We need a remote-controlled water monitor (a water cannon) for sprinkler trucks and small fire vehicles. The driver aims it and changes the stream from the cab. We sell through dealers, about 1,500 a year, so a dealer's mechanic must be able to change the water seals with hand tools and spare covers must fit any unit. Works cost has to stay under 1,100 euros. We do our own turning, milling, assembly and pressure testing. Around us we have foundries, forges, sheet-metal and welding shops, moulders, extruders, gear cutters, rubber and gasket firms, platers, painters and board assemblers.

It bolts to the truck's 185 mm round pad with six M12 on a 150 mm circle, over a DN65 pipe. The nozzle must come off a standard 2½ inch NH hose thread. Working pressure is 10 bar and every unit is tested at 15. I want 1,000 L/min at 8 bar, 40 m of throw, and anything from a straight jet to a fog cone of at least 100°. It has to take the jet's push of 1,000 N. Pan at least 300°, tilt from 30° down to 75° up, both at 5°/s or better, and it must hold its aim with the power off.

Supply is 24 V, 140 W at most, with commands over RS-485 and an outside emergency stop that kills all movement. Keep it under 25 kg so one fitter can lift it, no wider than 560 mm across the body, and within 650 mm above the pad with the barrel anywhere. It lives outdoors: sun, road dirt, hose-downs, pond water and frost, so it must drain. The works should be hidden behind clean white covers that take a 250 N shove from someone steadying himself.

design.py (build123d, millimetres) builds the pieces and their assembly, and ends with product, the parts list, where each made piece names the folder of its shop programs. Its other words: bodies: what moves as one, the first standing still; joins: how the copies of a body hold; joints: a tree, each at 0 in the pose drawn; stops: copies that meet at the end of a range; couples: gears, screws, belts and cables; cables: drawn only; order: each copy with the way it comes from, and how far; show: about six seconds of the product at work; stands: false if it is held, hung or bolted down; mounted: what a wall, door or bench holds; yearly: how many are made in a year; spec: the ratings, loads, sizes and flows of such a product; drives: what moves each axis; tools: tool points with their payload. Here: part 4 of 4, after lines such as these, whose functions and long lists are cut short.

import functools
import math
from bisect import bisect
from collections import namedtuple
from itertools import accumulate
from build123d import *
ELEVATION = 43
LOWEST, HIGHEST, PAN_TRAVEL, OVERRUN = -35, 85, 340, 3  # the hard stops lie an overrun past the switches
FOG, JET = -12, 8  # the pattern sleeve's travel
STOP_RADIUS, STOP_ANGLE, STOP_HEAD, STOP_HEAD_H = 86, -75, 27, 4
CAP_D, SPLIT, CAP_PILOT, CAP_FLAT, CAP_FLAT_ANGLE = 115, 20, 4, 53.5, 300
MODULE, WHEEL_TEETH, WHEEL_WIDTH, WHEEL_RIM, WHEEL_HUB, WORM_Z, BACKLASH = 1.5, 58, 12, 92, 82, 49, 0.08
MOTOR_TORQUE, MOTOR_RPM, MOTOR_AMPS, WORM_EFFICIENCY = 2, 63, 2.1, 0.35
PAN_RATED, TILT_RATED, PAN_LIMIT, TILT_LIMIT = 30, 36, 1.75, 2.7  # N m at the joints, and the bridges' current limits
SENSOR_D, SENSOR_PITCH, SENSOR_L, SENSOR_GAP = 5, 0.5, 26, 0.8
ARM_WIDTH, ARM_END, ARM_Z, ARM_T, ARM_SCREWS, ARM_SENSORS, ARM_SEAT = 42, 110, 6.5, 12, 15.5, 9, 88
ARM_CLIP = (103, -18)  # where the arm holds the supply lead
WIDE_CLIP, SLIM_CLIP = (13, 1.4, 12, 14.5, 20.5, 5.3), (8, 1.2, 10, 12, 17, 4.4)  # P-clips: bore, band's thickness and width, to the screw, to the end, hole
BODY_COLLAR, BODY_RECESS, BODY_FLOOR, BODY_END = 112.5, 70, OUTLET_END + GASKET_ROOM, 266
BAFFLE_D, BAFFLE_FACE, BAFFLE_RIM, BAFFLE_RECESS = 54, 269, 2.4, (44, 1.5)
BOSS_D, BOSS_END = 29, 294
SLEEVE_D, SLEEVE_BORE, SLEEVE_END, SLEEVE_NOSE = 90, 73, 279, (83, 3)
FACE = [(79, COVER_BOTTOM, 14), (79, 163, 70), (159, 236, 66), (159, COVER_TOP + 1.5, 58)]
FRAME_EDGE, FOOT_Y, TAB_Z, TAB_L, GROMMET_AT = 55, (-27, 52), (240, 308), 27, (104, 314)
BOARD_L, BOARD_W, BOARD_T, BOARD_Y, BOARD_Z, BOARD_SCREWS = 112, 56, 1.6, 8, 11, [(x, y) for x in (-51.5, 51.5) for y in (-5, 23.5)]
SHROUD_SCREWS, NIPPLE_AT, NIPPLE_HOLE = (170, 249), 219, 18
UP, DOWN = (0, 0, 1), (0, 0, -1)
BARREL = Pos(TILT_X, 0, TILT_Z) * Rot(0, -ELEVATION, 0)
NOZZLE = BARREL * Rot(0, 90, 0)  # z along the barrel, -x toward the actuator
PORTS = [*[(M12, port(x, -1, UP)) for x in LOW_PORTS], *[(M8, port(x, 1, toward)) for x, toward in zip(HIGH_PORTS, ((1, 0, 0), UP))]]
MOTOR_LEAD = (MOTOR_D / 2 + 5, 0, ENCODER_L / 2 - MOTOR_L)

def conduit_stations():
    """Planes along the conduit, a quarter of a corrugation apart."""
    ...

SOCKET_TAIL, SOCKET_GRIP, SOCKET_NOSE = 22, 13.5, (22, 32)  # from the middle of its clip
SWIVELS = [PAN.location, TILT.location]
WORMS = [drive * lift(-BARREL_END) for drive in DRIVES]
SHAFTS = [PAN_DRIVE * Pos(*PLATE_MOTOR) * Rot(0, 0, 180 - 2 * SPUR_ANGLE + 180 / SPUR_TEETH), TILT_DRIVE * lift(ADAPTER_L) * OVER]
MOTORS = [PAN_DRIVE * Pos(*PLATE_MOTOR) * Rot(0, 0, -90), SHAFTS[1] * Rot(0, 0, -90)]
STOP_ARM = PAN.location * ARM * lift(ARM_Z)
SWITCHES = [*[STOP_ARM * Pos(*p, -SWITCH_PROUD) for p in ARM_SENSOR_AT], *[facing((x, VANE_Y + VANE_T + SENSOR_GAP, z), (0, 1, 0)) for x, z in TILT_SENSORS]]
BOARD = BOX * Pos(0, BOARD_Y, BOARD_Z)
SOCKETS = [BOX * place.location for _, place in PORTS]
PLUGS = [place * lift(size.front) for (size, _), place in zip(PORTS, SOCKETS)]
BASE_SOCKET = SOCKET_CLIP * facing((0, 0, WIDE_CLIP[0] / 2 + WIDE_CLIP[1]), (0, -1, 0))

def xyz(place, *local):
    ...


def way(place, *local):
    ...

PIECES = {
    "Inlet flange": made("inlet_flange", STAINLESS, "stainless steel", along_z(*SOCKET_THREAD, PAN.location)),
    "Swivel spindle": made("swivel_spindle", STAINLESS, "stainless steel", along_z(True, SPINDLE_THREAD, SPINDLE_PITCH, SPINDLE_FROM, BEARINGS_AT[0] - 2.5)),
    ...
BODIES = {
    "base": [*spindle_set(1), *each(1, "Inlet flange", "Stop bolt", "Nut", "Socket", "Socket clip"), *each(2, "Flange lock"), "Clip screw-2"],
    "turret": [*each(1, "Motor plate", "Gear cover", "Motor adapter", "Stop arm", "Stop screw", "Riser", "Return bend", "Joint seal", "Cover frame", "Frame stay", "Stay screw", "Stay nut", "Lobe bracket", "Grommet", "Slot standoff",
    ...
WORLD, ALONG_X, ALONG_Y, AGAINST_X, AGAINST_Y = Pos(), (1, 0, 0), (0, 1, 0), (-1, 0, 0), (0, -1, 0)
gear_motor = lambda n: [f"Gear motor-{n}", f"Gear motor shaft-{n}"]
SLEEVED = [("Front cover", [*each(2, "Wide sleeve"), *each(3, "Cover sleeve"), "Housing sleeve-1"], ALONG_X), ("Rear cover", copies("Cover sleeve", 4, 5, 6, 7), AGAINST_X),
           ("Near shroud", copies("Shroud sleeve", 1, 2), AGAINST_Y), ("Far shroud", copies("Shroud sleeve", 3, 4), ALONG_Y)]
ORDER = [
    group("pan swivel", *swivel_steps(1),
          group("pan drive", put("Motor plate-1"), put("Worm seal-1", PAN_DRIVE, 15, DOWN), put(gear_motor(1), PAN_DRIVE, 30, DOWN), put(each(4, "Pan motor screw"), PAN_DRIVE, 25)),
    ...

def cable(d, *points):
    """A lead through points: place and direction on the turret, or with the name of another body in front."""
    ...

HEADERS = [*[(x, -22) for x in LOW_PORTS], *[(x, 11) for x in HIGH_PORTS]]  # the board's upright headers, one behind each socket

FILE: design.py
LINE_HEADER, HEADER_H = (-26, -22), 7
into = lambda place, *local: (xyz(place, *local), way(place, *DOWN))
into_motor = lambda place: (xyz(place, *MOTOR_LEAD), way(place, *AGAINST_X))
from_socket = lambda k, aside=0: (xyz(SOCKETS[k], 0, aside, -PORTS[k][0].tail), way(SOCKETS[k], *DOWN))
from_plug = lambda k, aside=0: (xyz(PLUGS[k], PORTS[k][0].reach, aside, PORTS[k][0].elbow), way(PLUGS[k], *ALONG_X))
on_arm = lambda x, up, *local: (xyz(STOP_ARM, ARM_CLIP[0] + x, ARM_CLIP[1], ARM_T + SLIM_CLIP[0] / 2 + SLIM_CLIP[1] + up), way(STOP_ARM, *local))
in_conduit = [("barrel", xyz(BARREL * plane.location), way(BARREL * plane.location, *DOWN)) for plane in conduit_stations()[::-13]]
PAN_LOOP = [("base", (-100, 180, 8), (-0.35, 1, -0.25)), ("base", (-124, 249, 4.5), (-0.64, 0.77, 0)), ("base", (-194, 255, 4.5), (-0.77, -0.64, 0)), ("base", (-200, 184, 4.5), (0.64, -0.77, 0)),
            ("base", (-140, 143, 4.5), (1, -0.45, 0)), ("base", (-68, 114, 8), (0.75, -0.65, 0.15))]  # it lies on the deck behind the monitor

# Supply: one 24 V rail from the vehicle, 6 A at most, enters at the connector on the flange. The supply lead, 4 x 0.85 + 4 x 0.14 mm2, crosses the pan joint in a slack loop of 550 mm,
#   of which either end of the range takes 450; it is clamped on flange and stop arm. It goes on by 0.75 mm2 wires to J1 (VH, 10 A), a 7 A fuse, a polarity MOSFET and a surge diode.
# Stop: the 24 V for all three bridges leaves by the lead's third core, runs through the site's emergency stop button and comes back by the fourth; the button cuts every drive.
# Logic: a 200 mA resettable fuse feeds the limit switches and a regulator; its 5 V, 50 mA, serve the controller, the RS-485 line (J8), both encoders and the actuator's potentiometer.
# Pan motor and encoder: bridge U3 of 0.2 ohm, J5, a lead of 8 x 0.25 mm2 with two cores and pins for each pole; limited to 1.75 A, which keeps the spur gear's side load under the shaft's 80 N.
# Tilt motor and encoder: 2.1 A, bridge U4 of 0.2 ohm limited to 2.7 A (0.9 W rated, 1.5 W at the limit), J6, a lead of the same kind. The worms lock themselves, so there are no brakes.
# Actuator and potentiometer: 0.8 A, bridge U5 limited to 0.94 A, J2, a lead of 5 x 0.25 mm2 in the conduit; its own end switches cut it off at full jet and full fog.
# Limit switches: 24 V, 10 mA each, into dividers; tilt on J3, pan on J4, each pair on a twin lead. A broken lead reads as a limit.
# J2 to J8 are XH (3 A), on wires of 0.14 to 0.25 mm2. Each socket's wires are drawn as one, and the ties that hold the leads to frame and pipes are left out
CABLES = [
    *[cable(2, from_socket(k), into(BOARD, *header, BOARD_T + HEADER_H)) for k, header in enumerate(HEADERS)],
    cable(1.2, from_socket(1, 3), into(BOARD, *LINE_HEADER, BOARD_T + HEADER_H)),
    cable(4.5, from_plug(0), ((-12, 153, 180), (-0.1, -0.5, 1)), ((-8, 133, 228), (0.1, -0.4, 1)), ((0, 106, 248), AGAINST_Y),  # it hangs in a loop, for the tilt
          ((-3, 78, 224), (-0.2, -0.5, -1)), ((-8, 50, 204), AGAINST_Y), ((2, 22, 240), (0.3, -0.4, 1)), *in_conduit),
    cable(8, from_plug(1), ((-22, 118, 141), (-0.3, -0.8, -0.5)), ((-22, 84, 112), (0.05, -0.55, -0.85)), on_arm(-33, 28, *DOWN), on_arm(-5, 0, *ALONG_X), on_arm(5, 0, *ALONG_X), on_arm(38, -10, 1, 0, -0.6),
          *PAN_LOOP, ("base", xyz(BASE_SOCKET, 0, 0, -SOCKET_TAIL), way(BASE_SOCKET))),
    cable(5.5, from_plug(2), ((-35, 101, 163), (-1, -0.4, 0.15)), ((-60, 87, 163), (-1, -0.45, -0.2)), into_motor(MOTORS[0])),
    cable(5.5, from_plug(3), ((-45, 48, 168), (-0.8, -1, 0.1)), ((-84, -30, 160), (-0.2, -1, -0.1)), into_motor(MOTORS[1])),
    *[cable(2.5, from_plug(4, -1.3 * side), ((38.5 - 1.3 * side, 80, 298), UP), ((42 - 1.3 * side, 94, GROMMET_AT[1] + 1.3 * side), (0.4, 1, 0.2)), ((60, GROMMET_AT[0], GROMMET_AT[1] + 1.3 * side), ALONG_X),
            ((76, GROMMET_AT[0], GROMMET_AT[1] + 1.3 * side), ALONG_X), (xyz(place, 0, 0, SENSOR_L + 10), AGAINST_Y), into(place, 0, 0, SENSOR_L)) for side, place in zip((-1, 1), SWITCHES[2:])],
    *[cable(2.5, from_plug(5, -1.3 * side), ((4, 144 + 1.3 * side, 262), (0, 0.3, -1)), ((4, 150 + 1.3 * side, 160), DOWN), ((-16 - side, 132 + side, 124), (-0.7, -0.8, -0.3)),
            ((-40 - 2 * side, 100, 118), (-0.3, -1, -0.5)), into(place, 0, 0, SENSOR_L + 14), into(place, 0, 0, SENSOR_L)) for side, place in zip((-1, 1), SWITCHES)],
]

JOINT_SPEED = round(6 * MOTOR_RPM / WHEEL_TEETH, 1)
joint_torque = lambda amps: int(MOTOR_TORQUE * amps / MOTOR_AMPS * WHEEL_TEETH * WORM_EFFICIENCY)
PAN_MIDDLE = STOP_ANGLE - CAP_FLAT_ANGLE + 360
WORKING_BAR, JET_REACTION, HAND_PUSH = 10, 1000, 250
hinge = lambda name, on, moves, place, **more: {"name": name, "type": "hinge", "on": on, "moves": moves, "at": xyz(place), "axis": way(place), **more}

product = {
    "name": "Electric water monitor",
    "yearly": 1500,
    "pieces": PIECES,
    "bodies": BODIES,
    "joins": [*[[f"Clinch nut-{n}", "Cover frame-1", "press"] for n in (1, 2)], *[[f"Free bearing outer ring-{n}", f"Swivel housing-{n}", "press"] for n in (1, 2)],
              *[[sleeve, f"{cover}-1", "press"] for cover, sleeves, _ in SLEEVED for sleeve in sleeves], ["Conduit-1", "Conduit clip-1", "clamp"], ["Socket-1", "Socket clip-1", "clamp"],
              ["Worm seal-1", "Motor plate-1", "press"], ["Worm seal-2", "Motor adapter-1", "press"], *[[f"Joint dowel-{k + 1}", seat, "press"] for k, seat in enumerate(("Swivel housing-1", "Riser-1", "Swivel housing-2"))]],
    "joints": [
        hinge("pan", "base", "turret", SWIVELS[0], range=[PAN_MIDDLE - PAN_TRAVEL / 2, PAN_MIDDLE + PAN_TRAVEL / 2]),
        hinge("tilt", "turret", "barrel", SWIVELS[1], range=[LOWEST - ELEVATION, HIGHEST - ELEVATION]),
        {"name": "pattern", "type": "slide", "on": "barrel", "moves": "sleeve", "at": xyz(NOZZLE, 0, 0, NIPPLE_AT), "axis": way(NOZZLE), "range": [FOG, JET]},
        hinge("pan worm", "turret", "pan worm", WORMS[0]), hinge("pan motor", "turret", "pan motor", SHAFTS[0]), hinge("tilt worm", "turret", "tilt worm", WORMS[1]),
    ],
    # Pan and tilt end at their switches. An overrun further on, the pan's stop screw meets the stop bolt, and the elbow's lug meets a tilt stop screw.
    "stops": [{"joint": "pattern", "at": end, "between": ["Actuator rod-1", "Actuator-1"]} for end in (FOG, JET)],
    "couples": [
        {"follows": "pan worm", "drive": "pan", "ratio": WHEEL_TEETH, "between": ["Worm-1", "Worm wheel-1"]},
        {"follows": "pan motor", "drive": "pan worm", "ratio": -1, "between": ["Spur gear-2", "Spur gear-1"]},
        {"follows": "tilt worm", "drive": "tilt", "ratio": -WHEEL_TEETH, "between": ["Worm-2", "Worm wheel-2"]},
    ],
    "drives": [
        *[{"joint": joint, "by": gear_motor(n), "rated": rated, "peak": joint_torque(limit), "speed": JOINT_SPEED} for n, joint, rated, limit in ((1, "pan", PAN_RATED, PAN_LIMIT), (2, "tilt", TILT_RATED, TILT_LIMIT))],
        {"joint": "pattern", "by": ["Actuator-1", "Actuator rod-1"], "rated": 500, "peak": 580, "speed": 5},
    ],
    "tools": [{"on": "Baffle boss-1", "at": xyz(NOZZLE, 0, 0, BOSS_END), "payload_kg": 0}],
    "cables": CABLES,
    "order": ORDER,
    "show": [{"move": {"pan": -70, "tilt": -30}, "seconds": 1.5}, {"move": {"pattern": JET}, "seconds": 0.5}, {"move": {"pan": 105, "tilt": -55}, "seconds": 2},
             {"move": {"pattern": FOG, "tilt": 25}, "seconds": 1}, {"move": {"pan": 0, "tilt": 0, "pattern": 0}, "seconds": 1.5}],
    "stands": False,
    "mounted": ["Inlet flange-1"],
    "spec": {
        "grams": 20000,
        "volts": 24, "watts": 140,
        "flows": [{"of": "water", "bar": WORKING_BAR, "in": [0, 0, 3], "out": xyz(NOZZLE, 0, (BAFFLE_D + SLEEVE_BORE) / 4, BAFFLE_FACE)}],
        "loads": [{"on": "Nozzle body-1", "newtons": JET_REACTION, "way": way(NOZZLE, *DOWN), "at": xyz(NOZZLE, 0, 0, BODY_END)},
                  {"on": "Front cover-1", "newtons": HAND_PUSH, "way": list(AGAINST_X), "at": [FACE[-1][0], 180, 270]},
                  *[{"in": f"{name}-1", "bar": WORKING_BAR} for name in ("Riser", "Return bend", "Outlet elbow", "Nozzle body", "Swivel spindle")]],
    },
}
